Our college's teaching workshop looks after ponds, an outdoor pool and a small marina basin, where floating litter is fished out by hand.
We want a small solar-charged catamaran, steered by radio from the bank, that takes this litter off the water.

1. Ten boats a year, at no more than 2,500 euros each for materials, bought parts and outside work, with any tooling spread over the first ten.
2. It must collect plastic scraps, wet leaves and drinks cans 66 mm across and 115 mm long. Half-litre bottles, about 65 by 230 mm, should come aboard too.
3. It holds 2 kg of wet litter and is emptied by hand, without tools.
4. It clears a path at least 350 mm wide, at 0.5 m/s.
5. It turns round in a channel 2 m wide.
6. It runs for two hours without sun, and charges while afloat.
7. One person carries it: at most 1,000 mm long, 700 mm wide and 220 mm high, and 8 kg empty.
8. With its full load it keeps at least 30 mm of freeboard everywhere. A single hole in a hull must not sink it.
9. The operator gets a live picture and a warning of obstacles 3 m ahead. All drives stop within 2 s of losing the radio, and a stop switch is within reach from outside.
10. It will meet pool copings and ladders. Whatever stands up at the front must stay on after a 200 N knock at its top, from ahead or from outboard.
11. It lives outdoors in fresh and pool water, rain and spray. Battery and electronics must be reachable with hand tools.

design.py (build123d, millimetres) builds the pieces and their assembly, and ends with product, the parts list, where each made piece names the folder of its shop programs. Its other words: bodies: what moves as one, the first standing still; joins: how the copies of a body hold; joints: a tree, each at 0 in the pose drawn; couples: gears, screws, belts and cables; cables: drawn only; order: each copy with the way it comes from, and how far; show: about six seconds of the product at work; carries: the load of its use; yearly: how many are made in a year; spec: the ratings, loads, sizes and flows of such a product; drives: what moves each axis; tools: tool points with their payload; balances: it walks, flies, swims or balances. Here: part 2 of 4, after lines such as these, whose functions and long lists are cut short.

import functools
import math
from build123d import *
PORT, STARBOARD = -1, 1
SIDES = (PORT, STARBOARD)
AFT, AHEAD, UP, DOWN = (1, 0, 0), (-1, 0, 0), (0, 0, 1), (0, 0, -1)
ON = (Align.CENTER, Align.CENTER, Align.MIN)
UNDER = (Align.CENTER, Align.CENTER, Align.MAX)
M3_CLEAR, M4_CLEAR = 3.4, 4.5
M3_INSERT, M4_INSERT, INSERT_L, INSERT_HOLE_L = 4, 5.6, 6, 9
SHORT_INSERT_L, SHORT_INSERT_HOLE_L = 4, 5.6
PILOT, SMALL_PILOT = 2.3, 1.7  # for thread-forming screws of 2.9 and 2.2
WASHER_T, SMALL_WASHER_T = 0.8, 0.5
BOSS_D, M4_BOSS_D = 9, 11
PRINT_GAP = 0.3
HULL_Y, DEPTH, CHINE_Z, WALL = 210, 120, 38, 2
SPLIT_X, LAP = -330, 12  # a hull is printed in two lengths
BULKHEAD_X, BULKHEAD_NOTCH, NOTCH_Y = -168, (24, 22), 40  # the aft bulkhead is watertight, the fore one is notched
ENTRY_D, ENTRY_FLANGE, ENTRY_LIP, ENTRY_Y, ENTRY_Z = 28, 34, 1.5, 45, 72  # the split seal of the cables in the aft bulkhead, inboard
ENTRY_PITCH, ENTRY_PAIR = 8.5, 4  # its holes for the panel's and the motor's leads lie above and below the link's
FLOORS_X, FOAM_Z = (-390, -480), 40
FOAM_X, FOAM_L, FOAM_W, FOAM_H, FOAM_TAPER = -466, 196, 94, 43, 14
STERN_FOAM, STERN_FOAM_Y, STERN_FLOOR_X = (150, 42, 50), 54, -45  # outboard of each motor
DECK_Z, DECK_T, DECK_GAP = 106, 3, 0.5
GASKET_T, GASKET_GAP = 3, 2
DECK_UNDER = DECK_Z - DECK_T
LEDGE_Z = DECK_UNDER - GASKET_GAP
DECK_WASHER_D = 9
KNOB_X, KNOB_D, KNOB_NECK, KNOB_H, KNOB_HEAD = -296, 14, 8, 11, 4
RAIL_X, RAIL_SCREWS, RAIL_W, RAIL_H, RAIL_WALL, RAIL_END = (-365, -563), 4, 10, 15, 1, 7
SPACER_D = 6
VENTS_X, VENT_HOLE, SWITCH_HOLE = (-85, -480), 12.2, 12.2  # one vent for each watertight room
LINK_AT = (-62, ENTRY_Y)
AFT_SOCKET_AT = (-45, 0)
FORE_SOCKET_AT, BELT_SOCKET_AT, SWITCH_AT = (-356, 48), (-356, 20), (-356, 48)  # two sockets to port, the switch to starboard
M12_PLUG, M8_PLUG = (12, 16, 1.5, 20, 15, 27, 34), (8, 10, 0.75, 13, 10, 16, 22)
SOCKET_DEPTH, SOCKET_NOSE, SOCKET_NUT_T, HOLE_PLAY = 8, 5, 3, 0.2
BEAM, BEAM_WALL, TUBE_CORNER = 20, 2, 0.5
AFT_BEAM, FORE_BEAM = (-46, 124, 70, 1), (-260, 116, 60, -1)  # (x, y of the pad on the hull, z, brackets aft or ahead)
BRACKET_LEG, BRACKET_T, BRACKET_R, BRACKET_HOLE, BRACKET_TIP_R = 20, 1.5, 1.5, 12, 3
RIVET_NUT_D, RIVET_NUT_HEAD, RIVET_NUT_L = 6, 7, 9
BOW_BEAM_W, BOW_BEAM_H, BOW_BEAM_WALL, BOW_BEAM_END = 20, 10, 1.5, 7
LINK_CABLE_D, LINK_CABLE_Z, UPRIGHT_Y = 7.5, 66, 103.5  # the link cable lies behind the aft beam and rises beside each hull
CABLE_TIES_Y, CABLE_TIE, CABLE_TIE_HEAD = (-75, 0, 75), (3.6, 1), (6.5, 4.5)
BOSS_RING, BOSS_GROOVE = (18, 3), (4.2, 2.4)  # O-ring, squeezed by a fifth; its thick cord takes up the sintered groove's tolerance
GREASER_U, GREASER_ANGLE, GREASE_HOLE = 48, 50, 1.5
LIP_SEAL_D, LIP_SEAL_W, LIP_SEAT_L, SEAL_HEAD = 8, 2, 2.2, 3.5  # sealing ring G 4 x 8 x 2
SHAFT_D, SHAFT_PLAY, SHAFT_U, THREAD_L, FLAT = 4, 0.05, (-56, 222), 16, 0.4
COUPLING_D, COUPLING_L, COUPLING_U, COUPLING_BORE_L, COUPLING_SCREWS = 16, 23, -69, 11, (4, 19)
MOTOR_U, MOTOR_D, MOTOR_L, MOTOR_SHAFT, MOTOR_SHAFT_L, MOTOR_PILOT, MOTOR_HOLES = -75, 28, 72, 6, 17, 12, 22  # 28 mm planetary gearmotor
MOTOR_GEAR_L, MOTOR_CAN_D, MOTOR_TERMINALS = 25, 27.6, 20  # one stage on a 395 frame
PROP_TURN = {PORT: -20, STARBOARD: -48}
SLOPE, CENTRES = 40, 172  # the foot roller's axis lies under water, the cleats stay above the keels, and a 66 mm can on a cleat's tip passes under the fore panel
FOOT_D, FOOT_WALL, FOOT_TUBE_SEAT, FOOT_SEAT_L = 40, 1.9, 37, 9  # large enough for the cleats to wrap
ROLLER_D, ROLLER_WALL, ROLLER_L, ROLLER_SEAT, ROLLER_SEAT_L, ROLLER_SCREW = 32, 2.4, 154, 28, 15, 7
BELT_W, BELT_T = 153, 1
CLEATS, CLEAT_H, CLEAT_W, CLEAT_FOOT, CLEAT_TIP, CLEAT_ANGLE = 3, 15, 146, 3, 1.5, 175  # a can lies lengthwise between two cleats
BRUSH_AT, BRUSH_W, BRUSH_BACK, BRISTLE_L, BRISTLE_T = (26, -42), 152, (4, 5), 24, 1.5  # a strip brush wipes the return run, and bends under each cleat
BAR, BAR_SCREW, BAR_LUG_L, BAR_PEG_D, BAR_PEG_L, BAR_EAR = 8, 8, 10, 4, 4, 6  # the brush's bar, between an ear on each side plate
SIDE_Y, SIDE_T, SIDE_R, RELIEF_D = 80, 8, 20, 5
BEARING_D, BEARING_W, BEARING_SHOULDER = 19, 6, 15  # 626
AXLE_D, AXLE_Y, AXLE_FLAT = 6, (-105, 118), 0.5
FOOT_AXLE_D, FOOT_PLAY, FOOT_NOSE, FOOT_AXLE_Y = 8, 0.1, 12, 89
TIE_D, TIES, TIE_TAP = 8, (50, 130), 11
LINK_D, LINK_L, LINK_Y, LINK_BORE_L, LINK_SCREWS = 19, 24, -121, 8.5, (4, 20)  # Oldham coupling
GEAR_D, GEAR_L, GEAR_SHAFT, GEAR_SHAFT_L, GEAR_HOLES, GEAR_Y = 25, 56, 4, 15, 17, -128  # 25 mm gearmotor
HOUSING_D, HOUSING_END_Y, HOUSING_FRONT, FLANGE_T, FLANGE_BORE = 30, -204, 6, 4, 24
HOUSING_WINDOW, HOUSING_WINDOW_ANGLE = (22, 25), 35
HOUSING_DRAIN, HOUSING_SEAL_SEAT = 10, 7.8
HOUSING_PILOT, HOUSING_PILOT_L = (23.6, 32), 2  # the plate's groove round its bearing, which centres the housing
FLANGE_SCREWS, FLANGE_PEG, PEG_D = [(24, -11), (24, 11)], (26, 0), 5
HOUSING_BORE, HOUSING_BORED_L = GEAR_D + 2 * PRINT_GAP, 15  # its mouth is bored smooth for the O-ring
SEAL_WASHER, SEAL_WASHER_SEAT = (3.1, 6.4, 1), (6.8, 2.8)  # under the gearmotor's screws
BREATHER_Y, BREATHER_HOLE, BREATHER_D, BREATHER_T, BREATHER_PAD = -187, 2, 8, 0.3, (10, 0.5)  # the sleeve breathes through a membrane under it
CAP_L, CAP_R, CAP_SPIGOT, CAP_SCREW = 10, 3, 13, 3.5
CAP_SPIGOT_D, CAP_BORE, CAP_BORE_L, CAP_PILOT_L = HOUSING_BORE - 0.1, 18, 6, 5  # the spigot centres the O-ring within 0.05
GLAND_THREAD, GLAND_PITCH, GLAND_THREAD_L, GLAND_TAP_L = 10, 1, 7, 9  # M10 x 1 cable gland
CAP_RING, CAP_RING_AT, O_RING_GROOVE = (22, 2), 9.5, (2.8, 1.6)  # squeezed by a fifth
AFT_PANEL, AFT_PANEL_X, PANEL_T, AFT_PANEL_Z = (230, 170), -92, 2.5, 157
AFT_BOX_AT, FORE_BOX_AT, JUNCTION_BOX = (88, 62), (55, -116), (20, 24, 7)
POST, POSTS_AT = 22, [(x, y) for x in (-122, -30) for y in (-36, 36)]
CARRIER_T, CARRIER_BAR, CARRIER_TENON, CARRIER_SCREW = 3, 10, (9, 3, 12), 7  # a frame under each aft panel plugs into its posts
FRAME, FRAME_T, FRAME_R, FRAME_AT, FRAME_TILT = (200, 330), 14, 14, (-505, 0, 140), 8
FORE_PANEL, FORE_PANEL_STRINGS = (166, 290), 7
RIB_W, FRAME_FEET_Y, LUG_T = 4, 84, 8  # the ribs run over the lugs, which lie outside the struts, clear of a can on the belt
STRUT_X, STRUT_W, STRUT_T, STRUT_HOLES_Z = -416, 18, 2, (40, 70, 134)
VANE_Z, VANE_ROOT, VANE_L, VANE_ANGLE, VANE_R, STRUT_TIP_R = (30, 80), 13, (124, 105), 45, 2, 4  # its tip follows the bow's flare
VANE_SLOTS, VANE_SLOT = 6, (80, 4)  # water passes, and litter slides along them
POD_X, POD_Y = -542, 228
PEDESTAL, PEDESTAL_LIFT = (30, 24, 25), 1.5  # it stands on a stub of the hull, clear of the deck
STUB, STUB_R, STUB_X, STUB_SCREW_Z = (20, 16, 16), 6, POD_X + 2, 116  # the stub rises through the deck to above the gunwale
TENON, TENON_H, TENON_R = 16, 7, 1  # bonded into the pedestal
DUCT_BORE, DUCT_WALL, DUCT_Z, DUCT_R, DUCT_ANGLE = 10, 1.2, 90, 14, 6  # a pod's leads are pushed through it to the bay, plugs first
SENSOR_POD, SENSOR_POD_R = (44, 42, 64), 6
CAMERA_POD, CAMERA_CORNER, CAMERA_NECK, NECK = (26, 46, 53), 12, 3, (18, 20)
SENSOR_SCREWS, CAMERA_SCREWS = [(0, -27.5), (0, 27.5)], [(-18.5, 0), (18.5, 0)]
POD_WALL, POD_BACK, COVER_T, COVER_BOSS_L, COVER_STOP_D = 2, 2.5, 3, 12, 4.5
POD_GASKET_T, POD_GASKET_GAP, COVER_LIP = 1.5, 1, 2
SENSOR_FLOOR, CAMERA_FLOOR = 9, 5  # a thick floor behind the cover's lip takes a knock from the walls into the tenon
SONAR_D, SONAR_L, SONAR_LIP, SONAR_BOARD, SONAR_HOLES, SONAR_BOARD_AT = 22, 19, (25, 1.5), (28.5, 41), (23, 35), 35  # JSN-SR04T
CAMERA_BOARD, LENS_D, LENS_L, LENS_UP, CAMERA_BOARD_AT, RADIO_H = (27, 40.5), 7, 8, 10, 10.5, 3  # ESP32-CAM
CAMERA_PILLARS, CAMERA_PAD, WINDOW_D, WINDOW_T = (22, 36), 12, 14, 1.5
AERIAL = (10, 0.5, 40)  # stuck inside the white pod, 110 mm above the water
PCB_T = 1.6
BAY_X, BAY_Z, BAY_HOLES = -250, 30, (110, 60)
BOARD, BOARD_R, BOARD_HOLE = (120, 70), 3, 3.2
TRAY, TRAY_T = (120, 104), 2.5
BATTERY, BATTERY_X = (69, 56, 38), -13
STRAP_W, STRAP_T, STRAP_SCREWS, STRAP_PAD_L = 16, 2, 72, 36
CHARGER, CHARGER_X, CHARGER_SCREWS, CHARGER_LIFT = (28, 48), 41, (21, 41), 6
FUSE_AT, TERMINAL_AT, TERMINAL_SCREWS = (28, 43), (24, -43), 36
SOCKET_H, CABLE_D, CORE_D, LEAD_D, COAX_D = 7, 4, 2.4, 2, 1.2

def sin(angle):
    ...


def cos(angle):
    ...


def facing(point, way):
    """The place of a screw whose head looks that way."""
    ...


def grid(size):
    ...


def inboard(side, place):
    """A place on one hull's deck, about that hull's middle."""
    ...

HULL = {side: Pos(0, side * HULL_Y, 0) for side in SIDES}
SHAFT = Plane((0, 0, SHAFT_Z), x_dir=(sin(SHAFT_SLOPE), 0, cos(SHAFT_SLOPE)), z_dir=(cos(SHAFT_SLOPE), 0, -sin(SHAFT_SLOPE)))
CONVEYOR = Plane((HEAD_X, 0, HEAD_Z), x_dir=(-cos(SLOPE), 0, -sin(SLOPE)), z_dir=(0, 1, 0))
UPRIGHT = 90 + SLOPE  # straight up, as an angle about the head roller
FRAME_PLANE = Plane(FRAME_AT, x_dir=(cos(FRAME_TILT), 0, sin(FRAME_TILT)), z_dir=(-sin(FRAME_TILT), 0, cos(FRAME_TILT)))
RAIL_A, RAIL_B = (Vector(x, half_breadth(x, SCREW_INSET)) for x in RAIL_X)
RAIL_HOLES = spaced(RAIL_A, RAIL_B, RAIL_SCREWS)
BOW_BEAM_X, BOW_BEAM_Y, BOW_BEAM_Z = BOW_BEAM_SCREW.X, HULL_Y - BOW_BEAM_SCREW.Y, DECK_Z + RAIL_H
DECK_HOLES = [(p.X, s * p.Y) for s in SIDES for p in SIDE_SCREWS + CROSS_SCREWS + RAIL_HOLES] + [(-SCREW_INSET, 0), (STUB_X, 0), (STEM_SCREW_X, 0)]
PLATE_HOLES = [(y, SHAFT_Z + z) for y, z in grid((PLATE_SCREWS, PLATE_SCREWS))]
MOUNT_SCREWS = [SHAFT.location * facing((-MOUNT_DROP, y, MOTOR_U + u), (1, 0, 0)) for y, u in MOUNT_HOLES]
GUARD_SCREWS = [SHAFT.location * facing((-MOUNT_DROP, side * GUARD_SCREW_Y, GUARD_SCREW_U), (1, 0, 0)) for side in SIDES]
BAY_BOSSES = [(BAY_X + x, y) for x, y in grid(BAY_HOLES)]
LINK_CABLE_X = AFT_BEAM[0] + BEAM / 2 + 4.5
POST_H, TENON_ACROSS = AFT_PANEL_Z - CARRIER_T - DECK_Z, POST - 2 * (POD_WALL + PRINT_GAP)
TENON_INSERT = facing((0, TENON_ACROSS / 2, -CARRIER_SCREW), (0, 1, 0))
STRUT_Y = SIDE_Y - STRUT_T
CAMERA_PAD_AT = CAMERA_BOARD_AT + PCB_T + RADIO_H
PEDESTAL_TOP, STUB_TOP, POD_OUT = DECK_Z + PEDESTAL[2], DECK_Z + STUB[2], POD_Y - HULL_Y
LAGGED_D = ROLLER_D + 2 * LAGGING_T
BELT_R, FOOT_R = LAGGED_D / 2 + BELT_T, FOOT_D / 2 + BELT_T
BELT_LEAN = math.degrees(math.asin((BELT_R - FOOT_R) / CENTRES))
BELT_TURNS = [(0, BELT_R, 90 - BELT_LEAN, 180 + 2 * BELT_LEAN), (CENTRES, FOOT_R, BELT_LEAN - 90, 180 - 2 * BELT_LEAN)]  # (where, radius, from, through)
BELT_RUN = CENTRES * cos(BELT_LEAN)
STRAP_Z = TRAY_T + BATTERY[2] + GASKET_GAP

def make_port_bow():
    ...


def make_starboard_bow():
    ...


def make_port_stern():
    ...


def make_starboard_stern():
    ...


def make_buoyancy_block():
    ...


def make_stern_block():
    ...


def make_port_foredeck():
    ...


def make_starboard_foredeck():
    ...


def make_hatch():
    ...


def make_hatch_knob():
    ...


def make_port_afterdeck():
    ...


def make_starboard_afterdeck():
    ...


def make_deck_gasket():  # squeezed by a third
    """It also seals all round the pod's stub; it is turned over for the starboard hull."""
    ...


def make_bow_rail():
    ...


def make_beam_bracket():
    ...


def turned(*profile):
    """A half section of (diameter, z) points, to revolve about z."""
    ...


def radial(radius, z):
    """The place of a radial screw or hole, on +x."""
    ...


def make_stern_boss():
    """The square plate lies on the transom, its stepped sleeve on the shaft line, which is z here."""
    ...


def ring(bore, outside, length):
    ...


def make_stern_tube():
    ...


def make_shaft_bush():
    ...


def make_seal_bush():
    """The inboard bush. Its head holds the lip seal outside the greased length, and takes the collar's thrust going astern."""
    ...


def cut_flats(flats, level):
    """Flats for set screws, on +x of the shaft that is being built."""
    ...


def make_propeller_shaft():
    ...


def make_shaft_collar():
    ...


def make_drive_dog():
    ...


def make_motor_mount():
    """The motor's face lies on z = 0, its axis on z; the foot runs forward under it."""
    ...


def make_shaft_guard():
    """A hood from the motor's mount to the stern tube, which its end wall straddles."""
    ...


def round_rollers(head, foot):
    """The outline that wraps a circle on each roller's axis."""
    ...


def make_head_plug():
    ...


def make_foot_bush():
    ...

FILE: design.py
def make_foot_axle():
    """Each end lies in a side plate's slot, and is tapped M3 across for its draw screw."""
    with BuildPart() as axle:
        Cylinder((FOOT_AXLE_D - FOOT_PLAY) / 2, 2 * FOOT_AXLE_Y)
        chamfer(axle.edges().filter_by(GeomType.CIRCLE), 0.5)
        with Locations([radial(FOOT_AXLE_D / 2, side * (SIDE_Y + SIDE_T / 2)) for side in SIDES]):
            Hole(1.5, FOOT_AXLE_D)
    return axle.part


def tapped_end():
    with BuildPart() as hole:
        revolve(turned((0, 0), (4, 0), (4, -TIE_TAP), (3.3, -TIE_TAP), (3.3, -TIE_TAP - 3), (0, -TIE_TAP - 4)), Axis.Z)
    return hole.part


def make_tie_rod():
    """A rod between the side plates, tapped M4 at each end."""
    with BuildPart() as rod:
        Cylinder(TIE_D / 2, 2 * SIDE_Y)
        chamfer(rod.edges().filter_by(GeomType.CIRCLE), 0.5)
        with Locations([facing((0, 0, side * SIDE_Y), (0, 0, side)) for side in SIDES]):
            add(tapped_end(), mode=Mode.SUBTRACT)
    return rod.part


def make_brush_bar():
    """The brush's back is bonded in its slot, whose mouth lies on y = 0. Each end has a peg, and a lug for a screw."""
    with BuildPart() as bar:
        Box(BAR, BAR, 2 * SIDE_Y, align=(Align.CENTER, Align.MAX, Align.CENTER))
        chamfer(bar.edges().filter_by(Axis.Z).group_by(Axis.Y)[-1].sort_by(Axis.X)[0], 1)  # litter slides over this edge
        ends = [Pos(0, -BAR / 2, side * SIDE_Y) * Rot(90 - 90 * side, 0, 0) for side in SIDES]
        with Locations(ends):
            Box(BAR_SCREW, BAR, BAR_LUG_L, align=(Align.MIN, Align.CENTER, Align.MAX))
            Cylinder((BAR_PEG_D - PRINT_GAP) / 2, BAR_PEG_L, align=ON)
            with Locations((BAR_SCREW, 0)):
                Cylinder(BAR / 2, BAR_LUG_L, align=UNDER)
                Hole(PILOT / 2, BAR_LUG_L)
        tips = bar.edges().group_by(Axis.Z)
        chamfer(tips[0] + tips[-1], 0.5)
        Box(BRUSH_BACK[0] + PRINT_GAP, BRUSH_BACK[1], BRUSH_W + 1, align=(Align.CENTER, Align.MAX, Align.CENTER), mode=Mode.SUBTRACT)
    return bar.part


def make_motor_housing():
    """From the side plate on z = 0: a piloted flange, a drained neck with a window for the coupling's screws, and the gearmotor's sealed sleeve."""
    face, end = (y + SIDE_Y + SIDE_T for y in (GEAR_Y, HOUSING_END_Y))
    front = face + HOUSING_FRONT
    with BuildPart() as housing:
        Cylinder(HOUSING_D / 2, -end, align=UNDER)
        with BuildSketch():
            RectangleRounded(FLANGE_SCREWS[0][0] + 8, HOUSING_D + 4, 6, align=(Align.MIN, Align.CENTER))
            Circle(HOUSING_D / 2 + 2)
            with Locations(FLANGE_SCREWS):
                Circle(M4_CLEAR / 2, mode=Mode.SUBTRACT)
        extrude(amount=-FLANGE_T)
        Cylinder((HOUSING_PILOT[1] - PRINT_GAP) / 2, HOUSING_PILOT_L - PRINT_GAP, align=ON)
        chamfer(housing.edges().sort_by(Axis.Z)[-1], 0.5)
        Hole(FLANGE_BORE / 2, -front)
        for angle, width in ((HOUSING_WINDOW_ANGLE, HOUSING_WINDOW[0]), (180, HOUSING_DRAIN)):
            with Locations(Rot(0, 0, UPRIGHT + angle) * Pos(0, 0, front)):
                Box(HOUSING_D, width, HOUSING_WINDOW[1], align=(Align.MIN, Align.CENTER, Align.MIN), mode=Mode.SUBTRACT)
        with Locations(FLANGE_PEG):
            Cylinder(PEG_D / 2 - PRINT_GAP, FLANGE_T, align=ON)
        chamfer(housing.edges().sort_by(Axis.Z)[-1], 0.5)
        with Locations(Rot(0, 0, UPRIGHT + 180) * radial(HOUSING_D / 2 + BREATHER_PAD[1], BREATHER_Y + SIDE_Y + SIDE_T)):
            Cylinder(BREATHER_PAD[0] / 2, 2 * WALL, align=UNDER)
            Hole(BREATHER_HOLE / 2, 2 * WALL)
        with Locations((0, 0, face)):
            Cylinder(HOUSING_BORE / 2, face - end, align=UNDER, mode=Mode.SUBTRACT)
            Cylinder(3.6, HOUSING_FRONT / 2, align=ON, mode=Mode.SUBTRACT)
        chamfer(housing.edges().filter_by(GeomType.CIRCLE).group_by(Axis.Z)[0], 0.5)
        with Locations((0, 0, front)):  # the seats of the lip seal and of the screws' sealing washers
            CounterBoreHole(GEAR_SHAFT / 2 + 2 * PRINT_GAP, HOUSING_SEAL_SEAT / 2, LIP_SEAL_W, HOUSING_FRONT)
            with GridLocations(0, GEAR_HOLES, 1, 2):
                CounterBoreHole(M3_CLEAR / 2, SEAL_WASHER_SEAT[0] / 2, SEAL_WASHER_SEAT[1], HOUSING_FRONT)
        with Locations(Rot(0, 0, UPRIGHT) * radial(HOUSING_D / 2, end + CAP_SCREW)):
            Hole(1.25, HOUSING_D / 4)
    return housing.part


def make_motor_cap():
    """Closes the sleeve at z = 0 with an O-ring; its screw's hole is blind, and a gland in its end seals and grips the lead."""
    groove, floor = O_RING_GROOVE[0], HOUSING_BORE - 2 * O_RING_GROOVE[1]
    with BuildPart() as cap:
        Cylinder(HOUSING_D / 2, CAP_L, align=UNDER)
        fillet(cap.edges().sort_by(Axis.Z)[0], CAP_R)
        Cylinder(CAP_SPIGOT_D / 2, CAP_SPIGOT, align=ON)
        chamfer(cap.edges().sort_by(Axis.Z)[-1], 0.5)
        with Locations((0, 0, CAP_RING_AT - groove / 2)):
            add(ring(floor, HOUSING_D, groove), mode=Mode.SUBTRACT)
        with Locations((0, 0, CAP_SPIGOT)):
            CounterBoreHole((GLAND_THREAD - GLAND_PITCH) / 2, CAP_BORE / 2, CAP_BORE_L)
        with Locations(facing((0, 0, -CAP_L), DOWN)):
            Hole(GLAND_THREAD / 2, GLAND_TAP_L)
        with Locations(radial(CAP_SPIGOT_D / 2, CAP_SCREW)):
            Hole(SMALL_PILOT / 2, CAP_PILOT_L)
    return cap.part


# ---------------------------------------------------------------- panels and pods

def make_panel_post():
    """A square cup that takes a tenon of the panel's carrier. The inside is"""
    with BuildPart() as post:
        with BuildSketch():
            RectangleRounded(POST, POST, 1.5)
        extrude(amount=POST_H)
        with Locations((0, 0, POD_WALL)):
            Box(POST - 2 * POD_WALL, POST - 2 * POD_WALL, POST_H, align=ON, mode=Mode.SUBTRACT)
        Cylinder(M4_BOSS_D / 2, INSERT_HOLE_L + POD_WALL, align=ON)
        Cylinder(M4_INSERT / 2, INSERT_HOLE_L, align=ON, mode=Mode.SUBTRACT)
        for z, side in ((POST_H - CARRIER_SCREW, 1), (POD_WALL + 1, -1)):  # the screw's hole, and a drain
            with Locations(facing((0, side * POST / 2, z), (0, side, 0))):
                Hole(M3_CLEAR / 2, POD_WALL)
    return post.part


def post_place(x, y):
    """Each post looks outward with its screw."""
    return Pos(x, y) * Rot(0, 0, 0 if y > 0 else 180)


def make_panel_carrier():
    """It is bonded under an aft panel, and lies on the posts at z = 0."""
    (fore, near), (aft, far) = POSTS_AT[0], POSTS_AT[-1]
    width, rib, depth = CARRIER_TENON
    posts = [post_place(x, y) for x, y in POSTS_AT]
    with BuildPart() as carrier:
        with BuildSketch():
            with Locations(((fore + aft) / 2, 0)):
                Rectangle(aft - fore + CARRIER_BAR, far - near + CARRIER_BAR)
                Rectangle(aft - fore - CARRIER_BAR, far - near - CARRIER_BAR, mode=Mode.SUBTRACT)
            with Locations(POSTS_AT):
                RectangleRounded(POST, POST, 1.5)
        extrude(amount=CARRIER_T)
        with BuildSketch():
            with Locations(POSTS_AT):
                Rectangle(width, TENON_ACROSS)
                Rectangle(TENON_ACROSS, rib)
        extrude(amount=-depth)
        chamfer(carrier.edges().group_by(Axis.Z)[0], 0.8)
        with Locations([place * TENON_INSERT for place in posts]):
            Hole(M3_INSERT / 2, INSERT_HOLE_L)
    return carrier.part


def on_frame(point, way):
    """A place on the boat, in the coordinates of the tilted panel frame."""
    return FRAME_PLANE.location.inverse() * facing(point, way)


def make_panel_frame():
    top, seat = FRAME_T / 2, FRAME_T / 2 - PANEL_T - 1
    feet = [on_frame((BOW_BEAM_X, side * FRAME_FEET_Y, BOW_BEAM_Z + BOW_BEAM_H), UP) for side in SIDES]
    lugs = [on_frame((STRUT_X, side * SIDE_Y, STRUT_HOLES_Z[2]), (0, -side, 0)) for side in SIDES]
    with BuildPart() as frame:
        with BuildSketch():
            RectangleRounded(*FRAME, FRAME_R)
        extrude(amount=top, both=True)
        fillet(frame.edges().group_by(Axis.Z)[-1] + frame.edges().group_by(Axis.Z)[0], 5)
        with BuildSketch(Plane.XY.offset(seat)):
            Rectangle(FORE_PANEL[0] + 1, FORE_PANEL[1] + 1)
        extrude(amount=top, mode=Mode.SUBTRACT)
        # an open back with two ribs
        with BuildSketch(Plane.XY.offset(seat - POD_WALL)):
            RectangleRounded(FRAME[0] - 12, FRAME[1] - 12, FRAME_R - 6)
            with GridLocations(0, 2 * FRAME_FEET_Y, 1, 2):
                Rectangle(FRAME[0], RIB_W, mode=Mode.SUBTRACT)
        extrude(amount=-FRAME_T, mode=Mode.SUBTRACT)
        with BuildSketch():
            RectangleRounded(FORE_PANEL[0] - 12, FORE_PANEL[1] - 12, 4)
            with GridLocations(0, 2 * FRAME_FEET_Y, 1, 2):
                Rectangle(FRAME[0], 4 * RIB_W, mode=Mode.SUBTRACT)
        extrude(amount=top, mode=Mode.SUBTRACT)
        with Locations(feet):
            Cylinder(BOSS_D / 2 + 2, FRAME_T - 2, align=ON)
            Cylinder(M3_INSERT / 2, INSERT_HOLE_L, align=ON, mode=Mode.SUBTRACT)
        for side, lug in zip(SIDES, lugs):
            x, _, z = lug.position
            with BuildSketch(Plane.XZ.offset(-side * (SIDE_Y + LUG_T / 2))):
                with Locations((x, z)):
                    Circle(6)
                    Rectangle(12, seat - 1 - z, align=(Align.CENTER, Align.MIN))
            extrude(amount=LUG_T / 2, both=True)
        with Locations(lugs):
            Hole(M4_INSERT / 2, LUG_T)
    return frame.part


def strut_outline():
    """The upright part of a strut, from its foot."""
    with BuildSketch() as outline:
        RectangleRounded(STRUT_W, STRUT_HOLES_Z[-1] + 7 - VANE_Z[0], STRUT_TIP_R, align=(Align.CENTER, Align.MIN))
        with Locations([(0, z - VANE_Z[0]) for z in STRUT_HOLES_Z]):
            Circle(M4_CLEAR / 2, mode=Mode.SUBTRACT)
    return outline.sketch


def vane_outline():
    """The slotted blade beyond the bend, measured from the bend's outer corner."""
    height = VANE_Z[1] - VANE_Z[0]
    with BuildSketch() as outline:
        Polygon((VANE_R, 0), (VANE_L[0], 0), (VANE_L[1], height), (VANE_R, height), align=None)
        fillet(outline.vertices().sort_by(Axis.X)[-2:], STRUT_TIP_R)
        with Locations((VANE_L[1] / 2, height / 2)), GridLocations(0, 2 * VANE_SLOT[1], 1, VANE_SLOTS):
            SlotOverall(*VANE_SLOT, mode=Mode.SUBTRACT)
    return outline.sketch


def make_starboard_strut():
    """It carries the fore panel. Its vane leads litter from the hull's side, past the side plate's nose, to the belt's edge."""
    heel, along = Vector(VANE_ROOT, 0), Vector(cos(VANE_ANGLE), sin(VANE_ANGLE))
    inner = heel + Vector(-STRUT_T * sin(VANE_ANGLE / 2) / cos(VANE_ANGLE / 2), STRUT_T)
    end, across = heel + along * 2 * VANE_R, Vector(-along.Y, along.X)
    with BuildPart() as strut:
        extrude(strut_outline(), STRUT_T)
        with BuildSketch(Plane.XZ) as section:
            Polygon((STRUT_W / 4, 0), heel, end, end + across * STRUT_T, inner, (STRUT_W / 4, STRUT_T), align=None)
            fillet(section.vertices().sort_by_distance(inner)[0], VANE_R)
            fillet(section.vertices().sort_by_distance(heel)[0], VANE_R + STRUT_T)
        extrude(amount=VANE_Z[0] - VANE_Z[1])
        extrude(Pos(heel) * Rot(0, -VANE_ANGLE, 0) * vane_outline(), STRUT_T)
    return strut.part


def make_port_strut():
    with BuildPart() as strut:
        add(mirror(make_starboard_strut(), Plane.YZ, mode=Mode.PRIVATE))
    return strut.part


def make_pedestal():
    """A sleeve that is bonded to its pod and slipped over the hull's stub. The deck lies on z = 0"""
    length, width, height = PEDESTAL
    with BuildPart() as pedestal:
        with BuildSketch(Plane.XY.offset(PEDESTAL_LIFT)):
            RectangleRounded(length, width, 2)
        extrude(amount=height - PEDESTAL_LIFT)
        with BuildSketch():  # the screw draws the socket's aft wall against the stub, and its roof limits the gasket's squeeze
            with Locations((STUB_X - POD_X - PRINT_GAP / 2, 0)):
                RectangleRounded(STUB[0] + PRINT_GAP, STUB[1] + PRINT_GAP, STUB_R)  # its full corners brace the walls against a knock
        extrude(amount=STUB[2], mode=Mode.SUBTRACT)
        chamfer(pedestal.faces().sort_by(Axis.Z)[0].inner_wires()[0].edges(), 0.5)
        with BuildSketch(Plane.XY.offset(STUB[2])):
            RectangleRounded(TENON + PRINT_GAP, TENON + PRINT_GAP, TENON_R)
        extrude(amount=height, mode=Mode.SUBTRACT)
        with Locations(facing((length / 2, 0, STUB_SCREW_Z - DECK_Z), AFT)):
            Hole(M3_CLEAR / 2, length / 2)
    return pedestal.part


def make_pedestal_gasket():  # stuck on the pod's tenon, and squeezed by a third against the stub
    with BuildPart() as gasket:
        with BuildSketch():
            RectangleRounded(TENON, TENON, STUB_R)
            Circle(DUCT_BORE / 2, mode=Mode.SUBTRACT)
        extrude(amount=GASKET_T)
    return gasket.part


def sensor_outline(inset=0):
    with BuildSketch() as outline:
        RectangleRounded(SENSOR_POD[1] - 2 * inset, SENSOR_POD[2] - 2 * inset, SENSOR_POD_R - inset)
    return outline.sketch


def camera_outline(inset=0):
    with BuildSketch() as outline:
        Rectangle(CAMERA_POD[1] - 2 * inset, CAMERA_POD[2] - 2 * inset)
        chamfer(outline.vertices(), CAMERA_CORNER - 0.6 * inset)
        fillet(outline.vertices(), 6 - inset)
    return outline.sketch


def pod_rim(outline, screws):
    """The face of a pod's mouth: its wall, with a boss for each screw."""
    with BuildSketch() as rim:
        add(outline())
        add(outline(POD_WALL), mode=Mode.SUBTRACT)
        with Locations(screws):
            Circle(BOSS_D / 2 - PRINT_GAP)
    return rim.sketch


def pod_plane(size, depth):
    """A plane across a pod, so far behind its cover's face."""
    return Plane.YZ.offset(depth - size[0] / 2)


def pod(outline, size, neck, floor, screws):
    """A cup that is open ahead, on a tenon. The inside is"""
    length, width, height = size
    mouth, depth = pod_plane(size, COVER_T + POD_GASKET_GAP), length - COVER_T - POD_GASKET_GAP
    foot = -height / 2 - neck
    with BuildPart() as cup:
        extrude(mouth * outline(), depth)
        fillet(cup.faces().sort_by(Axis.X)[-1].edges(), 4)
        extrude(mouth * outline(POD_WALL), COVER_LIP + 2 * PRINT_GAP, mode=Mode.SUBTRACT)
        with BuildSketch(mouth):
            add(outline(POD_WALL))
            with Locations((0, (floor - height) / 2)):
                Rectangle(width, floor, mode=Mode.SUBTRACT)
        extrude(amount=depth - POD_BACK, mode=Mode.SUBTRACT)
        extrude(mouth * pod_rim(outline, screws), COVER_BOSS_L)
        if neck:
            with Locations((0, 0, foot)):
                Box(*NECK, neck + POD_WALL, align=ON)
        with BuildSketch(Plane.XY.offset(foot)):
            RectangleRounded(TENON, TENON, TENON_R)
        extrude(amount=-TENON_H)
        chamfer(cup.faces().sort_by(Axis.Z)[0].edges(), 0.5)
        with Locations((0, 0, foot - TENON_H)):
            Cylinder(DUCT_BORE / 2, TENON_H + neck + floor, align=ON, mode=Mode.SUBTRACT)
        with Locations([mouth.location * Pos(p) for p in screws]):
            Hole(SMALL_PILOT / 2, 9)
    return cup.part


def make_sensor_pod():
    seat = SONAR_BOARD_AT + PCB_T
    with BuildPart() as cup:
        add(pod(sensor_outline, SENSOR_POD, 0, SENSOR_FLOOR, SENSOR_SCREWS))
        with Locations([pod_plane(SENSOR_POD, seat).location * Pos(p) for p in grid(SONAR_HOLES)]):  # pillars for the sensor's board
            Cylinder(3, SENSOR_POD[0] - seat - 1, align=ON)
            Hole(SMALL_PILOT / 2, SENSOR_POD[0] - seat - 1.5)
    return cup.part


def make_camera_pod():
    length, width, height = CAMERA_POD
    seat = CAMERA_PAD_AT + GASKET_GAP
    with BuildPart() as cup:
        add(pod(camera_outline, CAMERA_POD, CAMERA_NECK, CAMERA_FLOOR, CAMERA_SCREWS))
        with BuildSketch(pod_plane(CAMERA_POD, seat)):  # the back is thick from the floor up to the foam pad, which presses the camera against the cover
            add(camera_outline(POD_WALL))
            with Locations((0, CAMERA_FLOOR - height / 2)):
                Rectangle(width, (height + CAMERA_PAD) / 2 - CAMERA_FLOOR, align=(Align.CENTER, Align.MIN), mode=Mode.INTERSECT)
        extrude(amount=length - seat - POD_BACK)
    return cup.part


def pod_cover(outline, screws):
    """Its outer face lies on z = 0; a lip locates it in the cup, and a collar at each screw limits the gasket's squeeze."""
    with BuildPart() as cover:
        extrude(outline(), COVER_T)
        fillet(cover.faces().sort_by(Axis.Z)[0].edges(), 1.5)
        with BuildSketch(Plane.XY.offset(COVER_T)):
            add(outline(POD_WALL + PRINT_GAP))
            add(outline(POD_WALL + PRINT_GAP + 1.2), mode=Mode.SUBTRACT)
            with Locations(screws):
                Rectangle(BOSS_D + 1, BOSS_D + 1, mode=Mode.SUBTRACT)
        extrude(amount=POD_GASKET_GAP + COVER_LIP)
        with Locations(screws):
            Cylinder(COVER_STOP_D / 2, COVER_T + POD_GASKET_GAP, align=ON)
            Hole(1.25)
    return cover.part


def pod_gasket(outline, screws):
    with BuildPart() as gasket:
        with BuildSketch():
            add(pod_rim(outline, screws))
            with Locations(screws):
                Circle(COVER_STOP_D / 2, mode=Mode.SUBTRACT)
        extrude(amount=POD_GASKET_T)
    return gasket.part


def make_sensor_gasket():  # squeezed by a third
    return pod_gasket(sensor_outline, SENSOR_SCREWS)


def make_camera_gasket():  # squeezed by a third
    return pod_gasket(camera_outline, CAMERA_SCREWS)


def make_sensor_cover():  # the closed transducer is bedded in sealant here
    with BuildPart() as cover:
        add(pod_cover(sensor_outline, SENSOR_SCREWS))
        Cylinder(SONAR_D / 2 + POD_WALL, SONAR_L / 2, align=ON)
        Hole(SONAR_D / 2 + PRINT_GAP / 2)
    return cover.part


def make_camera_cover():
    """A short sleeve centres the lens, clear of its square base; four pillars stop the board's corners."""
    with BuildPart() as cover:
        add(pod_cover(camera_outline, CAMERA_SCREWS))
        with Locations((0, LENS_UP)):
            Cylinder(WINDOW_D / 2, CAMERA_BOARD_AT - LENS_L / 2 - 1, align=ON)
            Hole(LENS_D / 2 + PRINT_GAP)
            Hole(WINDOW_D / 2 + PRINT_GAP / 2, WINDOW_T)
        with Locations([(x, y, COVER_T) for x, y in grid(CAMERA_PILLARS)]):
            Cylinder(1.8, CAMERA_BOARD_AT - COVER_T, align=ON)
    return cover.part


def make_camera_pad():  # squeezed by a third
    with BuildPart() as pad:
        with BuildSketch():
            RectangleRounded(CAMERA_PAD, CAMERA_PAD, 2)
        extrude(amount=GASKET_T)
    return pad.part


def make_camera_window():
    with BuildPart() as window:
        Cylinder(WINDOW_D / 2, WINDOW_T, align=ON)
    return window.part


# ---------------------------------------------------------------- electrics

def make_control_board():
    with BuildPart() as board:
        with BuildSketch():
            RectangleRounded(*BOARD, BOARD_R)
            with GridLocations(*BAY_HOLES, 2, 2):
                Circle(BOARD_HOLE / 2, mode=Mode.SUBTRACT)
        extrude(amount=PCB_T)
    return board.part


STRAP_POSTS = [(BATTERY_X, side * STRAP_SCREWS / 2) for side in SIDES]
CHARGER_POSTS = [(CHARGER_X + x, y) for x, y in grid(CHARGER_SCREWS)]
EAR_SCREWS = [(TERMINAL_AT[0] + side * TERMINAL_SCREWS / 2, TERMINAL_AT[1]) for side in SIDES] + [(FUSE_AT[0] - 18, FUSE_AT[1])]

def make_battery_tray():
    with BuildPart() as tray:
        with BuildSketch():
            RectangleRounded(*TRAY, 8)
            with GridLocations(*BAY_HOLES, 2, 2):
                Circle(M3_CLEAR / 2, mode=Mode.SUBTRACT)
        extrude(amount=TRAY_T)
        with BuildSketch(Plane.XY.offset(TRAY_T)):
            with Locations((BATTERY_X, 0)):
                RectangleRounded(BATTERY[0] + 5, BATTERY[1] + 5, 4)
                RectangleRounded(BATTERY[0] + 1, BATTERY[1] + 1, 2, mode=Mode.SUBTRACT)
        extrude(amount=10)
        for places, d, height in ((STRAP_POSTS, BOSS_D, STRAP_Z - TRAY_T), (CHARGER_POSTS, 6, CHARGER_LIFT)):
            with Locations([(x, y, TRAY_T) for x, y in places]):
                Cylinder(d / 2, height, align=ON)
        with Locations([(x, y, 0) for x, y in EAR_SCREWS]):
            Cylinder(3.5, 5, align=UNDER)
        with Locations([(x, y, STRAP_Z) for x, y in STRAP_POSTS]):
            Hole(M3_INSERT / 2, INSERT_HOLE_L)
        with Locations(CHARGER_POSTS):
            Hole(SMALL_PILOT / 2)
        with Locations(EAR_SCREWS):
            Hole(PILOT / 2)
    return tray.part


def make_battery_strap():
    with BuildPart() as strap:
        with BuildSketch():
            RectangleRounded(STRAP_W, STRAP_SCREWS + 12, 4)
            with GridLocations(0, STRAP_SCREWS, 1, 2):
                Circle(M3_CLEAR / 2, mode=Mode.SUBTRACT)
        extrude(amount=STRAP_T)
    return strap.part


def make_battery_pad():  # squeezed by a third
    with BuildPart() as pad:
        with BuildSketch():
            RectangleRounded(STRAP_W, STRAP_PAD_L, 2)
        extrude(amount=GASKET_T)
    return pad.part


# ---------------------------------------------------------------- bought parts

def screw(d, length, head, height, socket, pointed=False):
    """A button or pan head screw; it bears on z = 0."""
    with BuildPart() as part:
        tip = [(0.2 * d, -length), (d, 0.8 * d - length)] if pointed else [(0.77 * d, -length), (d, 0.12 * d - length)]
        revolve(turned((0, -length), *tip, (d, 0), (head, 0), (head, 0.15 * height), (0.9 * head, 0.4 * height), (0.45 * head, height), (0, height)), Axis.Z)
        with BuildSketch(Plane.XY.offset(height)):
            RegularPolygon(socket / 2, 6, major_radius=False)
        extrude(amount=-0.6 * height, mode=Mode.SUBTRACT)
    return part.part


@functools.cache
def button_screw(d, length):
    return screw(d, length, 1.9 * d, 0.55 * d, {3: 2, 4: 2.5}[d])


@functools.cache
def tapping_screw(d, length):
    return screw(d, length, 1.9 * d, 0.83 * d, 0.6 * d, pointed=True)


@functools.cache
def set_screw(d, length):
    with BuildPart() as part:
        Cylinder(d / 2, length, align=UNDER)
        chamfer(part.edges().sort_by(Axis.Z)[0], 0.12 * d)
        with BuildSketch():
            RegularPolygon(d / 4, 6, major_radius=False)
        extrude(amount=-d / 2, mode=Mode.SUBTRACT)
    return part.part


def insert(d, hole, length):
    """As melted in, it fills its hole."""
    with BuildPart() as part:
        Cylinder(hole / 2, length, align=UNDER)
        Hole(d / 2)
    return part.part


def make_rivet_nut():
    """The flush kind, with a small countersunk head."""
    sink = (RIVET_NUT_HEAD - RIVET_NUT_D) / 2
    with BuildPart() as part:
        revolve(turned((4, 0), (RIVET_NUT_HEAD, 0), (RIVET_NUT_D, -sink), (RIVET_NUT_D, -RIVET_NUT_L), (4, -RIVET_NUT_L)), Axis.Z)
    return part.part


def nut(d, flats, height, crown=0):
    with BuildPart() as part:
        with BuildSketch():
            RegularPolygon(flats / 2, 6, major_radius=False)
        extrude(amount=height)
        if crown:
            Cylinder(0.45 * flats, height + crown, align=ON)
        Hole(d / 2)
    return part.part


def entry_seal(hole, flange, panel, bores):
    """It grips a panel whose top lies on z = 0, and has a bore for each cable: (place, diameter)."""
    with BuildPart() as part:
        revolve(turned((0, ENTRY_LIP), (flange - 2, ENTRY_LIP), (flange, 0), (hole, 0), (hole, -panel), (flange, -panel),
                       (flange - 2, -panel - ENTRY_LIP), (0, -panel - ENTRY_LIP)), Axis.Z)
        for place, d in bores:
            with Locations(place):
                Hole(d / 2)
    return part.part


def make_gland():
    """Its shoulder seals on z = 0, and its domed nut squeezes a rubber ring onto the lead."""
    with BuildPart() as gland:
        revolve(turned((0, -GLAND_THREAD_L), (GLAND_THREAD, -GLAND_THREAD_L), (GLAND_THREAD, 0), (10.4, 0), (10.4, 5.5), (14.5, 5.5), (14.5, 12), (13.8, 13.1),
                       (10.4, 18), (0, 18)), Axis.Z)
        add(nut(CABLE_D, 13, 3.5))
        Hole(CABLE_D / 2)
    return gland.part


def deck_socket(kind):
    """It is pushed up through the deck, whose top lies on z = 0, and seals under it with its flange."""
    coupling, barrel, _, flange, *_ = kind
    with BuildPart() as socket:
        revolve(turned((0, -2), (coupling, -2), (coupling, SOCKET_NOSE), (barrel, SOCKET_NOSE), (barrel, -DECK_T), (flange, -DECK_T), (flange, -2 * DECK_T),
                       (barrel - 2, -2 * DECK_T), (barrel - 2, -DECK_T - SOCKET_DEPTH), (0, -DECK_T - SOCKET_DEPTH)), Axis.Z)
    return socket.part


def angled_plug(kind):
    """It is screwed into a deck socket; its cable leaves along +x."""
    coupling, *_, body, axis, length = kind
    with BuildPart() as plug:
        revolve(turned((0, -1), (coupling, -1), (coupling, SOCKET_NOSE), (body, SOCKET_NOSE), (body, axis - body / 2 - 1), (body - 2, axis - body / 2 - 1),
                       (body - 2, axis), (0, axis)), Axis.Z)
        elbow = turned((0, -body / 2), (body - 3, -body / 2), (body, 1.5 - body / 2), (body, length / 2), (body - 4, length), (0, length))
        revolve(radial(0, axis) * elbow, Axis((0, 0, axis), AFT))
    return plug.part


def make_cable_tie():
    """Round the aft beam, whose axis is z here, and the link cable behind it."""
    with BuildPart() as tie:
        with BuildSketch() as loop:
            Rectangle(BEAM, BEAM)
            with Locations((LINK_CABLE_X - AFT_BEAM[0], LINK_CABLE_Z - AFT_BEAM[2])):
                Circle(LINK_CABLE_D / 2)
            make_hull()
            inside = loop.sketch
            offset(amount=CABLE_TIE[1])
            add(inside, mode=Mode.SUBTRACT)
        extrude(amount=CABLE_TIE[0] / 2, both=True)
        with Locations((0, -BEAM / 2, 0)):
            Box(*CABLE_TIE_HEAD, CABLE_TIE_HEAD[0], align=(Align.CENTER, Align.MAX, Align.CENTER))
    return tie.part


def make_vent():
    with BuildPart() as vent:
        revolve(turned((0, -10), (12, -10), (12, 3), (15.5, 3), (15.5, 6.5), (0, 6.5)), Axis.Z)
        add(nut(12, 17, 3))
    return vent.part


def make_breather():
    with BuildPart() as patch:
        Cylinder(BREATHER_D / 2, BREATHER_T, align=ON)
    return patch.part


def o_ring(bore, cord):
    with BuildPart() as part:
        Torus((bore + cord) / 2, cord / 2)
    return part.part


def coupling(d, length, driving, driven, depth, screws, thread):
    """A motor's shaft enters at z = 0 and the driven one at the other end, each with a set screw."""
    with BuildPart() as sleeve:
        revolve(turned((driving, 0), (d, 0), (d, length), (driven, length), (driven, length - depth), (driving, length - depth - 1)), Axis.Z)
        rims = sleeve.edges().filter_by(GeomType.CIRCLE).group_by(Axis.Z)
        chamfer(rims[0] + rims[-1], 0.3)
        with Locations([radial(d / 2, z) for z in screws]):
            Hole(thread / 2, d / 2)
    return sleeve.part


def make_roller_coupling():
    """Two hubs and the disc that slides between them, drawn as one"""
    with BuildPart() as oldham:
        add(coupling(LINK_D, LINK_L, GEAR_SHAFT, AXLE_D, LINK_BORE_L, LINK_SCREWS, 4))
        with Locations((0, 0, LINK_BORE_L), (0, 0, LINK_L - LINK_BORE_L - 0.5)):
            add(ring(LINK_D - 2, LINK_D + 1, 0.5), mode=Mode.SUBTRACT)
    return oldham.part


def make_shaft_coupling():
    """The helical cut that lets it flex is left out"""
    return coupling(COUPLING_D, COUPLING_L, MOTOR_SHAFT, SHAFT_D, COUPLING_BORE_L, COUPLING_SCREWS, 3)


def make_motor():
    with BuildPart() as motor:
        revolve(turned((0, 2), (MOTOR_PILOT, 2), (MOTOR_PILOT, 0), (MOTOR_D, 0), (MOTOR_D, -MOTOR_GEAR_L), (MOTOR_CAN_D, -MOTOR_GEAR_L),
                       (MOTOR_CAN_D, -MOTOR_L), (10, -MOTOR_L), (10, -MOTOR_L - 3), (0, -MOTOR_L - 3)), Axis.Z)
        with Locations([(0, side * MOTOR_TERMINALS / 2, -MOTOR_L) for side in SIDES]):
            Box(3, 0.5, 6, align=UNDER)  # terminals
        Hole(MOTOR_SHAFT / 2 + 0.02, 20)
        with GridLocations(0, MOTOR_HOLES, 1, 2):
            Hole(1.5, 6)
    return motor.part


def motor_shaft(d, inside, outside, flat_from):
    with BuildPart() as shaft:
        with Locations((0, 0, -inside)):
            Cylinder(d / 2, inside + outside, align=ON)
        cut_flats([(flat_from, outside)], d / 2 - FLAT)
    return shaft.part


def make_gearmotor():
    with BuildPart() as motor:
        revolve(turned((0, 2.5), (7, 2.5), (7, 0), (GEAR_D, 0), (GEAR_D, -25), (24.4, -25), (24.4, -GEAR_L), (0, -GEAR_L)), Axis.Z)
        with Locations([(0, side * 8, -GEAR_L) for side in SIDES]):
            Box(2, 0.5, 4, align=UNDER)  # terminals
        Hole(GEAR_SHAFT / 2 + 0.02, 20)
        with GridLocations(0, GEAR_HOLES, 1, 2):
            Hole(1.5, 6)
    return motor.part


def make_belt():
    with BuildPart() as belt:
        with BuildSketch():
            add(round_rollers(BELT_R, FOOT_R))
            add(round_rollers(LAGGED_D / 2, FOOT_D / 2), mode=Mode.SUBTRACT)
        extrude(amount=BELT_W / 2, both=True)
    return belt.part


def make_cleat():
    """It stands along +x from the belt; water drains between its teeth."""
    with BuildPart() as cleat:
        with BuildSketch():
            Polygon((0, -CLEAT_FOOT / 2), (CLEAT_H, -CLEAT_TIP / 2), (CLEAT_H, CLEAT_TIP / 2), (0, CLEAT_FOOT / 2), align=None)
        extrude(amount=CLEAT_W / 2, both=True)
        with Locations([(CLEAT_H, 0, z) for z in range(-60, 61, 15)]):
            Box(4, 6, 2, mode=Mode.SUBTRACT)
    return cleat.part


def make_brush_back():
    with BuildPart() as back:
        Box(*BRUSH_BACK, BRUSH_W, align=(Align.CENTER, Align.MAX, Align.CENTER))
    return back.part


def make_bristles():
    """They stand along +y from the back, and are drawn as one blade, a few tenths into the belt"""
    with BuildPart() as bristles:
        Box(BRISTLE_T, BRISTLE_L, BRUSH_W, align=(Align.CENTER, Align.MIN, Align.CENTER))
    return bristles.part


def on_belt(run):
    """The place on the belt's back that lies so far along it, from the top of the head roller over it."""
    for x, radius, start, through in BELT_TURNS * 2:
        arc = radius * math.radians(through)
        if run < arc + BELT_RUN:
            return Pos(x, 0) * Rot(0, 0, start + math.degrees(min(run, arc) / radius)) * Pos(radius, max(run - arc, 0))
        run -= arc + BELT_RUN


def laminate(size, ribbons, box_at):
    """A solar laminate with the ribbons of its cells in relief, and a junction box beneath."""
    with BuildPart() as panel:
        Box(*size, PANEL_T, align=ON)
        with Locations([(0, y, PANEL_T) for y in ribbons]):
            Box(size[0] - 4, 2, 0.5, align=ON)
        with Locations(box_at):
            Box(*JUNCTION_BOX, align=UNDER)
    return panel.part


def make_aft_panel():
    return laminate(AFT_PANEL, [side * AFT_PANEL[1] / 4 for side in SIDES], AFT_BOX_AT)


def make_fore_panel():
    return laminate(FORE_PANEL, [FORE_PANEL[1] * (k / FORE_PANEL_STRINGS - 0.5) for k in range(1, FORE_PANEL_STRINGS)], FORE_BOX_AT)


def make_sonar():
    """The closed transducer; its lip lies on the cover's face."""
    with BuildPart() as probe:
        Cylinder(SONAR_LIP[0] / 2, SONAR_LIP[1], align=UNDER)
        fillet(probe.edges().sort_by(Axis.Z)[0], 1)
        Cylinder(SONAR_D / 2, SONAR_L - SONAR_LIP[1], align=ON)
    return probe.part


def make_sonar_board():
    """Its parts stand on z = 0, toward the transducer."""
    with BuildPart() as board:
        Box(*SONAR_BOARD, PCB_T, align=ON)
        with GridLocations(*SONAR_HOLES, 2, 2):
            Hole(1.25)
        with Locations((0, 0), (0, 4 - SONAR_BOARD[1] / 2)):
            Box(10, 6, SOCKET_H, align=UNDER)  # sockets
        with Locations((0, 11)):
            Box(8, 8, 10, align=UNDER)  # transformer
    return board.part


def make_camera():
    """The board's front lies on z = 0. It has no pins: its lead is soldered to the 5 V and ground pads."""
    with BuildPart() as camera:
        Box(*CAMERA_BOARD, PCB_T, align=ON)
        Box(16, 18, PCB_T + RADIO_H, align=ON)  # radio module
        with Locations((0, LENS_UP)):
            Box(15, 15, 1.8, align=UNDER)  # card socket
            Box(8.5, 8.5, LENS_L / 2, align=UNDER)
            Cylinder(LENS_D / 2, LENS_L, align=UNDER)
    return camera.part


def make_aerial():
    with BuildPart() as aerial:
        Box(*AERIAL)
    return aerial.part


def make_battery():
    with BuildPart() as battery:
        Box(*BATTERY, align=ON)
        fillet(battery.edges().filter_by(Axis.X), 9)
    return battery.part


def make_charger():
    with BuildPart() as charger:
        Box(*CHARGER, PCB_T, align=ON)
        with GridLocations(*CHARGER_SCREWS, 2, 2):
            Hole(1.25)
        with GridLocations(0, CHARGER[1] - 8, 1, 2):
            Box(11, 8, 11, align=ON)  # terminals
        Box(12, 12, 9, align=ON)  # choke
    return charger.part


def make_fuse_holder():
    with BuildPart() as holder:
        Box(26, 13, 24, align=ON)
        fillet(holder.edges().filter_by(Axis.Z), 3)
        with Locations((-18, 0)):
            Box(12, 10, 2, align=ON)
            Hole(M3_CLEAR / 2)
    return holder.part


def make_terminal_block():
    with BuildPart() as block:
        Box(TERMINAL_SCREWS + 8, 14, 2, align=ON)
        Box(TERMINAL_SCREWS - 8, 14, 12, align=ON)
        with GridLocations(TERMINAL_SCREWS, 0, 2, 1):
            Hole(M3_CLEAR / 2)
    return block.part


def make_switch():
    """The deck's underside lies on z = 0."""
    with BuildPart() as switch:
        Box(29, 19, 17, align=UNDER)
        Cylinder(6, 11, align=ON)
        Cylinder(2.5, 26, align=ON)
        with GridLocations(18, 0, 2, 1):
            Box(0.8, 6.3, 25, align=UNDER)  # terminals
    return switch.part


def make_switch_boot():
    with BuildPart() as boot:
        add(nut(12, 17, 4))
        revolve(turned((12, 4), (16, 4), (16, 9), (8, 15), (8, 25), (0, 26), (0, 23.5), (5.2, 23.5), (5.2, 13), (12, 8.5)), Axis.Z)
    return boot.part


# ---------------------------------------------------------------- where things stand

FLIP = Rot(180, 0, 0)
LINE = [HULL[side] * SHAFT.location for side in SIDES]
SPIN = [line * Rot(0, 0, PROP_TURN[side]) for side, line in zip(SIDES, LINE)]
BELT = CONVEYOR.location
HEAD = BELT * Rot(0, 0, UPRIGHT)
FOOT = BELT * Pos(CENTRES, 0)
FACE = {PORT: Location(), STARBOARD: FLIP}  # turns a port piece to starboard
GREASER = Rot(0, 0, GREASER_ANGLE)
TRAY_AT = HULL[STARBOARD] * Pos(BAY_X, 0, BAY_Z)
BOARD_AT = HULL[PORT] * Pos(BAY_X, 0, BAY_Z)
SENSOR_AT = Pos(POD_X, -POD_Y, PEDESTAL_TOP + SENSOR_POD[2] / 2)
CAMERA_AT = Pos(POD_X, POD_Y, PEDESTAL_TOP + CAMERA_NECK + CAMERA_POD[2] / 2)
SENSOR_FACE = SENSOR_AT * Plane.YZ.offset(-SENSOR_POD[0] / 2).location
CAMERA_FACE = CAMERA_AT * Plane.YZ.offset(-CAMERA_POD[0] / 2).location
PEDESTALS = [Pos(POD_X, side * POD_Y, DECK_Z) for side in SIDES]
STUB_INSERTS = [facing((STUB_X + STUB[0] / 2, side * POD_Y, STUB_SCREW_Z), AFT) for side in SIDES]
POSTS = [HULL[side] * Pos(0, 0, DECK_Z) * post_place(x, y) for side in SIDES for x, y in POSTS_AT]
CARRIER_INSERTS = [place * Pos(0, 0, POST_H) * TENON_INSERT for place in POSTS]
VENTS = [HULL[side] * Pos(x, 0, DECK_Z) for side in SIDES for x in VENTS_X]
KNOBS = [HULL[side] * Pos(KNOB_X, 0, DECK_Z) for side in SIDES]
ENTRIES = [HULL[side] * facing((*inboard(side, (BULKHEAD_X + WALL / 2, ENTRY_Y)), ENTRY_Z), AFT) for side in SIDES]


def on_deck(side, place, heading=0):
    """A fitting on a deck; a plug's cable leaves it at this angle from aft, toward the other hull."""
    return HULL[side] * Pos(*inboard(side, place), DECK_Z) * Rot(0, 0, -side * heading)


LINK_HEADING = math.degrees(math.atan2(HULL_Y - LINK_AT[1] - UPRIGHT_Y, LINK_CABLE_X - LINK_AT[0]))
LINK_SOCKETS = [on_deck(side, LINK_AT, LINK_HEADING) for side in SIDES]
PANEL_SOCKETS = [*[on_deck(side, AFT_SOCKET_AT) for side in SIDES], on_deck(PORT, FORE_SOCKET_AT, 180)]
BELT_SOCKET = on_deck(PORT, BELT_SOCKET_AT, -90)
SWITCH_PLACE = on_deck(STARBOARD, SWITCH_AT, 90) * Pos(0, 0, -DECK_T)
DECK_INSERTS = [HULL[side] * Pos(x, y, DECK_UNDER) for side in SIDES for x, y in DECK_HOLES]
UNDER_RAIL = {side: [(p.X, -side * p.Y) for p in RAIL_HOLES] for side in SIDES}
IN_HATCH = [p for p in DECK_HOLES if SPLIT_X < p[0] < BULKHEAD_X]
DECK_SCREWS = [HULL[side] * Pos(*p, DECK_Z) for side in SIDES for p in DECK_HOLES if p not in UNDER_RAIL[side] + IN_HATCH]
HATCH_SCREWS = [HULL[side] * Pos(*p, DECK_Z) for side in SIDES for p in IN_HATCH]
RAIL_SEATS = [HULL[side] * Pos(*p, DECK_Z + RAIL_WALL) for side in SIDES for p in UNDER_RAIL[side] if p[0] != BOW_BEAM_X]
RAIL_MIDDLE, RAIL_ANGLE = (RAIL_A + RAIL_B) / 2, (RAIL_A - RAIL_B).get_angle(Vector(AFT))
RAILS = [HULL[side] * Pos(RAIL_MIDDLE.X, -side * RAIL_MIDDLE.Y, DECK_Z + RAIL_H / 2) * Rot(0, 0, -side * RAIL_ANGLE) for side in SIDES]
PLATE_INSERTS = [HULL[side] * facing((0, y, z), AFT) for side in SIDES for y, z in PLATE_HOLES]
MOUNT_INSERTS = [HULL[side] * place for side in SIDES for place in MOUNT_SCREWS]
GUARD_INSERTS = [HULL[side] * place for side in SIDES for place in GUARD_SCREWS]
BAY_INSERTS = [HULL[side] * Pos(x, y, BAY_Z) for side in SIDES for x, y in BAY_BOSSES]
STRAP_INSERTS = [TRAY_AT * Pos(x, y, STRAP_Z) for x, y in STRAP_POSTS]
BRACKETS = [Plane((x + way * BEAM / 2, side * y, z), x_dir=(way, 0, 0), z_dir=(0, 0, -side * way)).location
            for side in SIDES for x, y, z, way in (AFT_BEAM, FORE_BEAM)]
RIVET_NUTS = [place * facing((0, BRACKET_HOLE, 0), AFT) for place in BRACKETS]
PAD_INSERTS = [place * facing((BRACKET_HOLE, 0, 0), (0, 1, 0)) for place in BRACKETS]
FRAME_FEET = [Pos(BOW_BEAM_X, side * FRAME_FEET_Y, BOW_BEAM_Z + BOW_BEAM_H) * FLIP for side in SIDES]
STRUT_HOLES = [[facing((STRUT_X, side * STRUT_Y, z), (0, side, 0)) for z in STRUT_HOLES_Z] for side in SIDES]
LUG_HOLES = [facing((STRUT_X, side * SIDE_Y, STRUT_HOLES_Z[2]), (0, -side, 0)) for side in SIDES]  # on each strut's outer face, looking in
ROLLER_ENDS = [FACE[side] * Pos(0, 0, -ROLLER_L / 2) for side in SIDES]
OUTSIDE = [BELT * FACE[side] * FLIP * Pos(0, 0, SIDE_Y + SIDE_T) for side in SIDES]  # on each side plate, looking out
STRUTS = {side: Plane((STRUT_X, side * STRUT_Y, VANE_Z[0]), x_dir=(-side, 0, 0), z_dir=(0, side, 0)).location for side in SIDES}
GEAR_SEATS = [BELT * Pos(0, side * GEAR_HOLES / 2, GEAR_Y + HOUSING_FRONT - SEAL_WASHER_SEAT[1]) for side in SIDES]
FIRST_CLEAT = math.radians(CLEAT_ANGLE - 90 + BELT_LEAN) * BELT_R
CAP_AT = HEAD * Pos(0, 0, HOUSING_END_Y)
CAP_END = CAP_AT * Pos(0, 0, -CAP_L) * FLIP
SONAR_BOARD_PLACE = SENSOR_FACE * Pos(0, 0, SONAR_BOARD_AT)
AERIAL_PLACE = SENSOR_AT * Pos(0, POD_WALL + AERIAL[1] / 2 - SENSOR_POD[1] / 2, 0)


def out(places, distance):
    return [place * Pos(0, 0, distance) for place in places]


def on_flat(line, z, level, length):
    """A set screw whose tip bears on a flat."""
    return line * radial(level + length, z)


if __name__ == "__main__":
    port_stern, hatch, guard, pedestal_gasket = make_port_stern(), make_hatch(), make_shaft_guard(), make_pedestal_gasket()
    block, stern_block, gasket, rail, bracket = make_buoyancy_block(), make_stern_block(), make_deck_gasket(), make_bow_rail(), make_beam_bracket()
    boss, stern_tube, bush, seal_bush, shaft = make_stern_boss(), make_stern_tube(), make_shaft_bush(), make_seal_bush(), make_propeller_shaft()
    collar, dog, shaft_coupling, mount = make_shaft_collar(), make_drive_dog(), make_shaft_coupling(), make_motor_mount()
    head_plug, foot_bush, tie_rod, cleat = make_head_plug(), make_foot_bush(), make_tie_rod(), make_cleat()
    post, carrier, pedestal, aft_panel, knob = make_panel_post(), make_panel_carrier(), make_pedestal(), make_aft_panel(), make_hatch_knob()
    motor, rotor = make_motor(), motor_shaft(MOTOR_SHAFT, 19, MOTOR_SHAFT_L, 5)
    seal, boss_ring, lock_nut = ring(SHAFT_D - SHAFT_PLAY, LIP_SEAL_D, LIP_SEAL_W), o_ring(*BOSS_RING), nut(4, 7, 3.2, 1.8)
    washer, small_washer, spacer = ring(4.3, 9, WASHER_T), ring(3.2, 7, SMALL_WASHER_T), ring(3.2, SPACER_D, RAIL_H - RAIL_WALL)
    outer_ring, inner_ring = ring(10.3, BEARING_D, BEARING_W), ring(AXLE_D, 10.2, BEARING_W)
    m3_insert, m4_insert, short_insert = insert(3, M3_INSERT, INSERT_L), insert(4, M4_INSERT, INSERT_L), insert(3, M3_INSERT, SHORT_INSERT_L)
    seal_washer, deck_washer, cable_tie = ring(*SEAL_WASHER), ring(3.2, DECK_WASHER_D, WASHER_T), make_cable_tie()
    vent, vent_nut, rivet_nut = make_vent(), nut(12, 18, 6), make_rivet_nut()
    entry = entry_seal(ENTRY_D, ENTRY_FLANGE, WALL, [((0, 0), LINK_CABLE_D), ((ENTRY_PITCH, 0), CABLE_D), *[((-ENTRY_PITCH, side * ENTRY_PAIR / 2), LEAD_D) for side in SIDES]])
    (big_socket, big_nut, big_plug), (small_socket, small_nut, small_plug) = (
        (deck_socket(kind), nut(kind[1], kind[3], SOCKET_NUT_T), angled_plug(kind)) for kind in (M12_PLUG, M8_PLUG))
    shaft_flat, axle_flat = SHAFT_D / 2 - FLAT, AXLE_D / 2 - AXLE_FLAT
    assembly = Compound(children=[
        HULL[PORT] * port_stern,  # Port stern-1
        HULL[STARBOARD] * make_starboard_stern(),  # Starboard stern-1
        HULL[PORT] * make_port_bow(),  # Port bow-1
        HULL[STARBOARD] * make_starboard_bow(),  # Starboard bow-1
        *[HULL[side] * Pos(FOAM_X, 0, FOAM_Z) * block for side in SIDES],  # Buoyancy block
        *[HULL[side] * Pos(BULKHEAD_X + WALL / 2, side * STERN_FOAM_Y, FOAM_Z) * stern_block for side in SIDES],  # Stern block
        *[place * entry for place in ENTRIES],  # Bulkhead seal
        *[HULL[side] * Pos(0, 0, LEDGE_Z + GASKET_GAP / 2) * FACE[side] * Pos(0, 0, -GASKET_T / 2) * gasket for side in SIDES],  # Deck gasket
        HULL[PORT] * Pos(0, 0, DECK_UNDER) * make_port_foredeck(),  # Port foredeck-1
        HULL[STARBOARD] * Pos(0, 0, DECK_UNDER) * make_starboard_foredeck(),  # Starboard foredeck-1
        HULL[PORT] * Pos(0, 0, DECK_UNDER) * make_port_afterdeck(),  # Port afterdeck-1
        HULL[STARBOARD] * Pos(0, 0, DECK_UNDER) * make_starboard_afterdeck(),  # Starboard afterdeck-1
        *[HULL[side] * Pos(0, 0, DECK_UNDER) * hatch for side in SIDES],  # Hatch
        *[place * knob for place in KNOBS],  # Hatch knob
        *[place * FLIP * small_washer for place in out(KNOBS, -DECK_T)],  # Knob sealing washer
        *[place * FLIP * tapping_screw(2.9, 9.5) for place in out(KNOBS, -DECK_T - SMALL_WASHER_T)],  # Knob screw
        *[place * deck_washer for place in HATCH_SCREWS],  # Hatch washer
        *[place * button_screw(3, 10) for place in out(HATCH_SCREWS, WASHER_T)],  # Hatch screw
        *[place * m3_insert for place in DECK_INSERTS],  # Deck insert
        *[place * deck_washer for place in DECK_SCREWS],  # Deck washer
        *[place * button_screw(3, 10) for place in out(DECK_SCREWS, WASHER_T)],  # Deck screw
        *[place * rail for place in RAILS],  # Bow rail
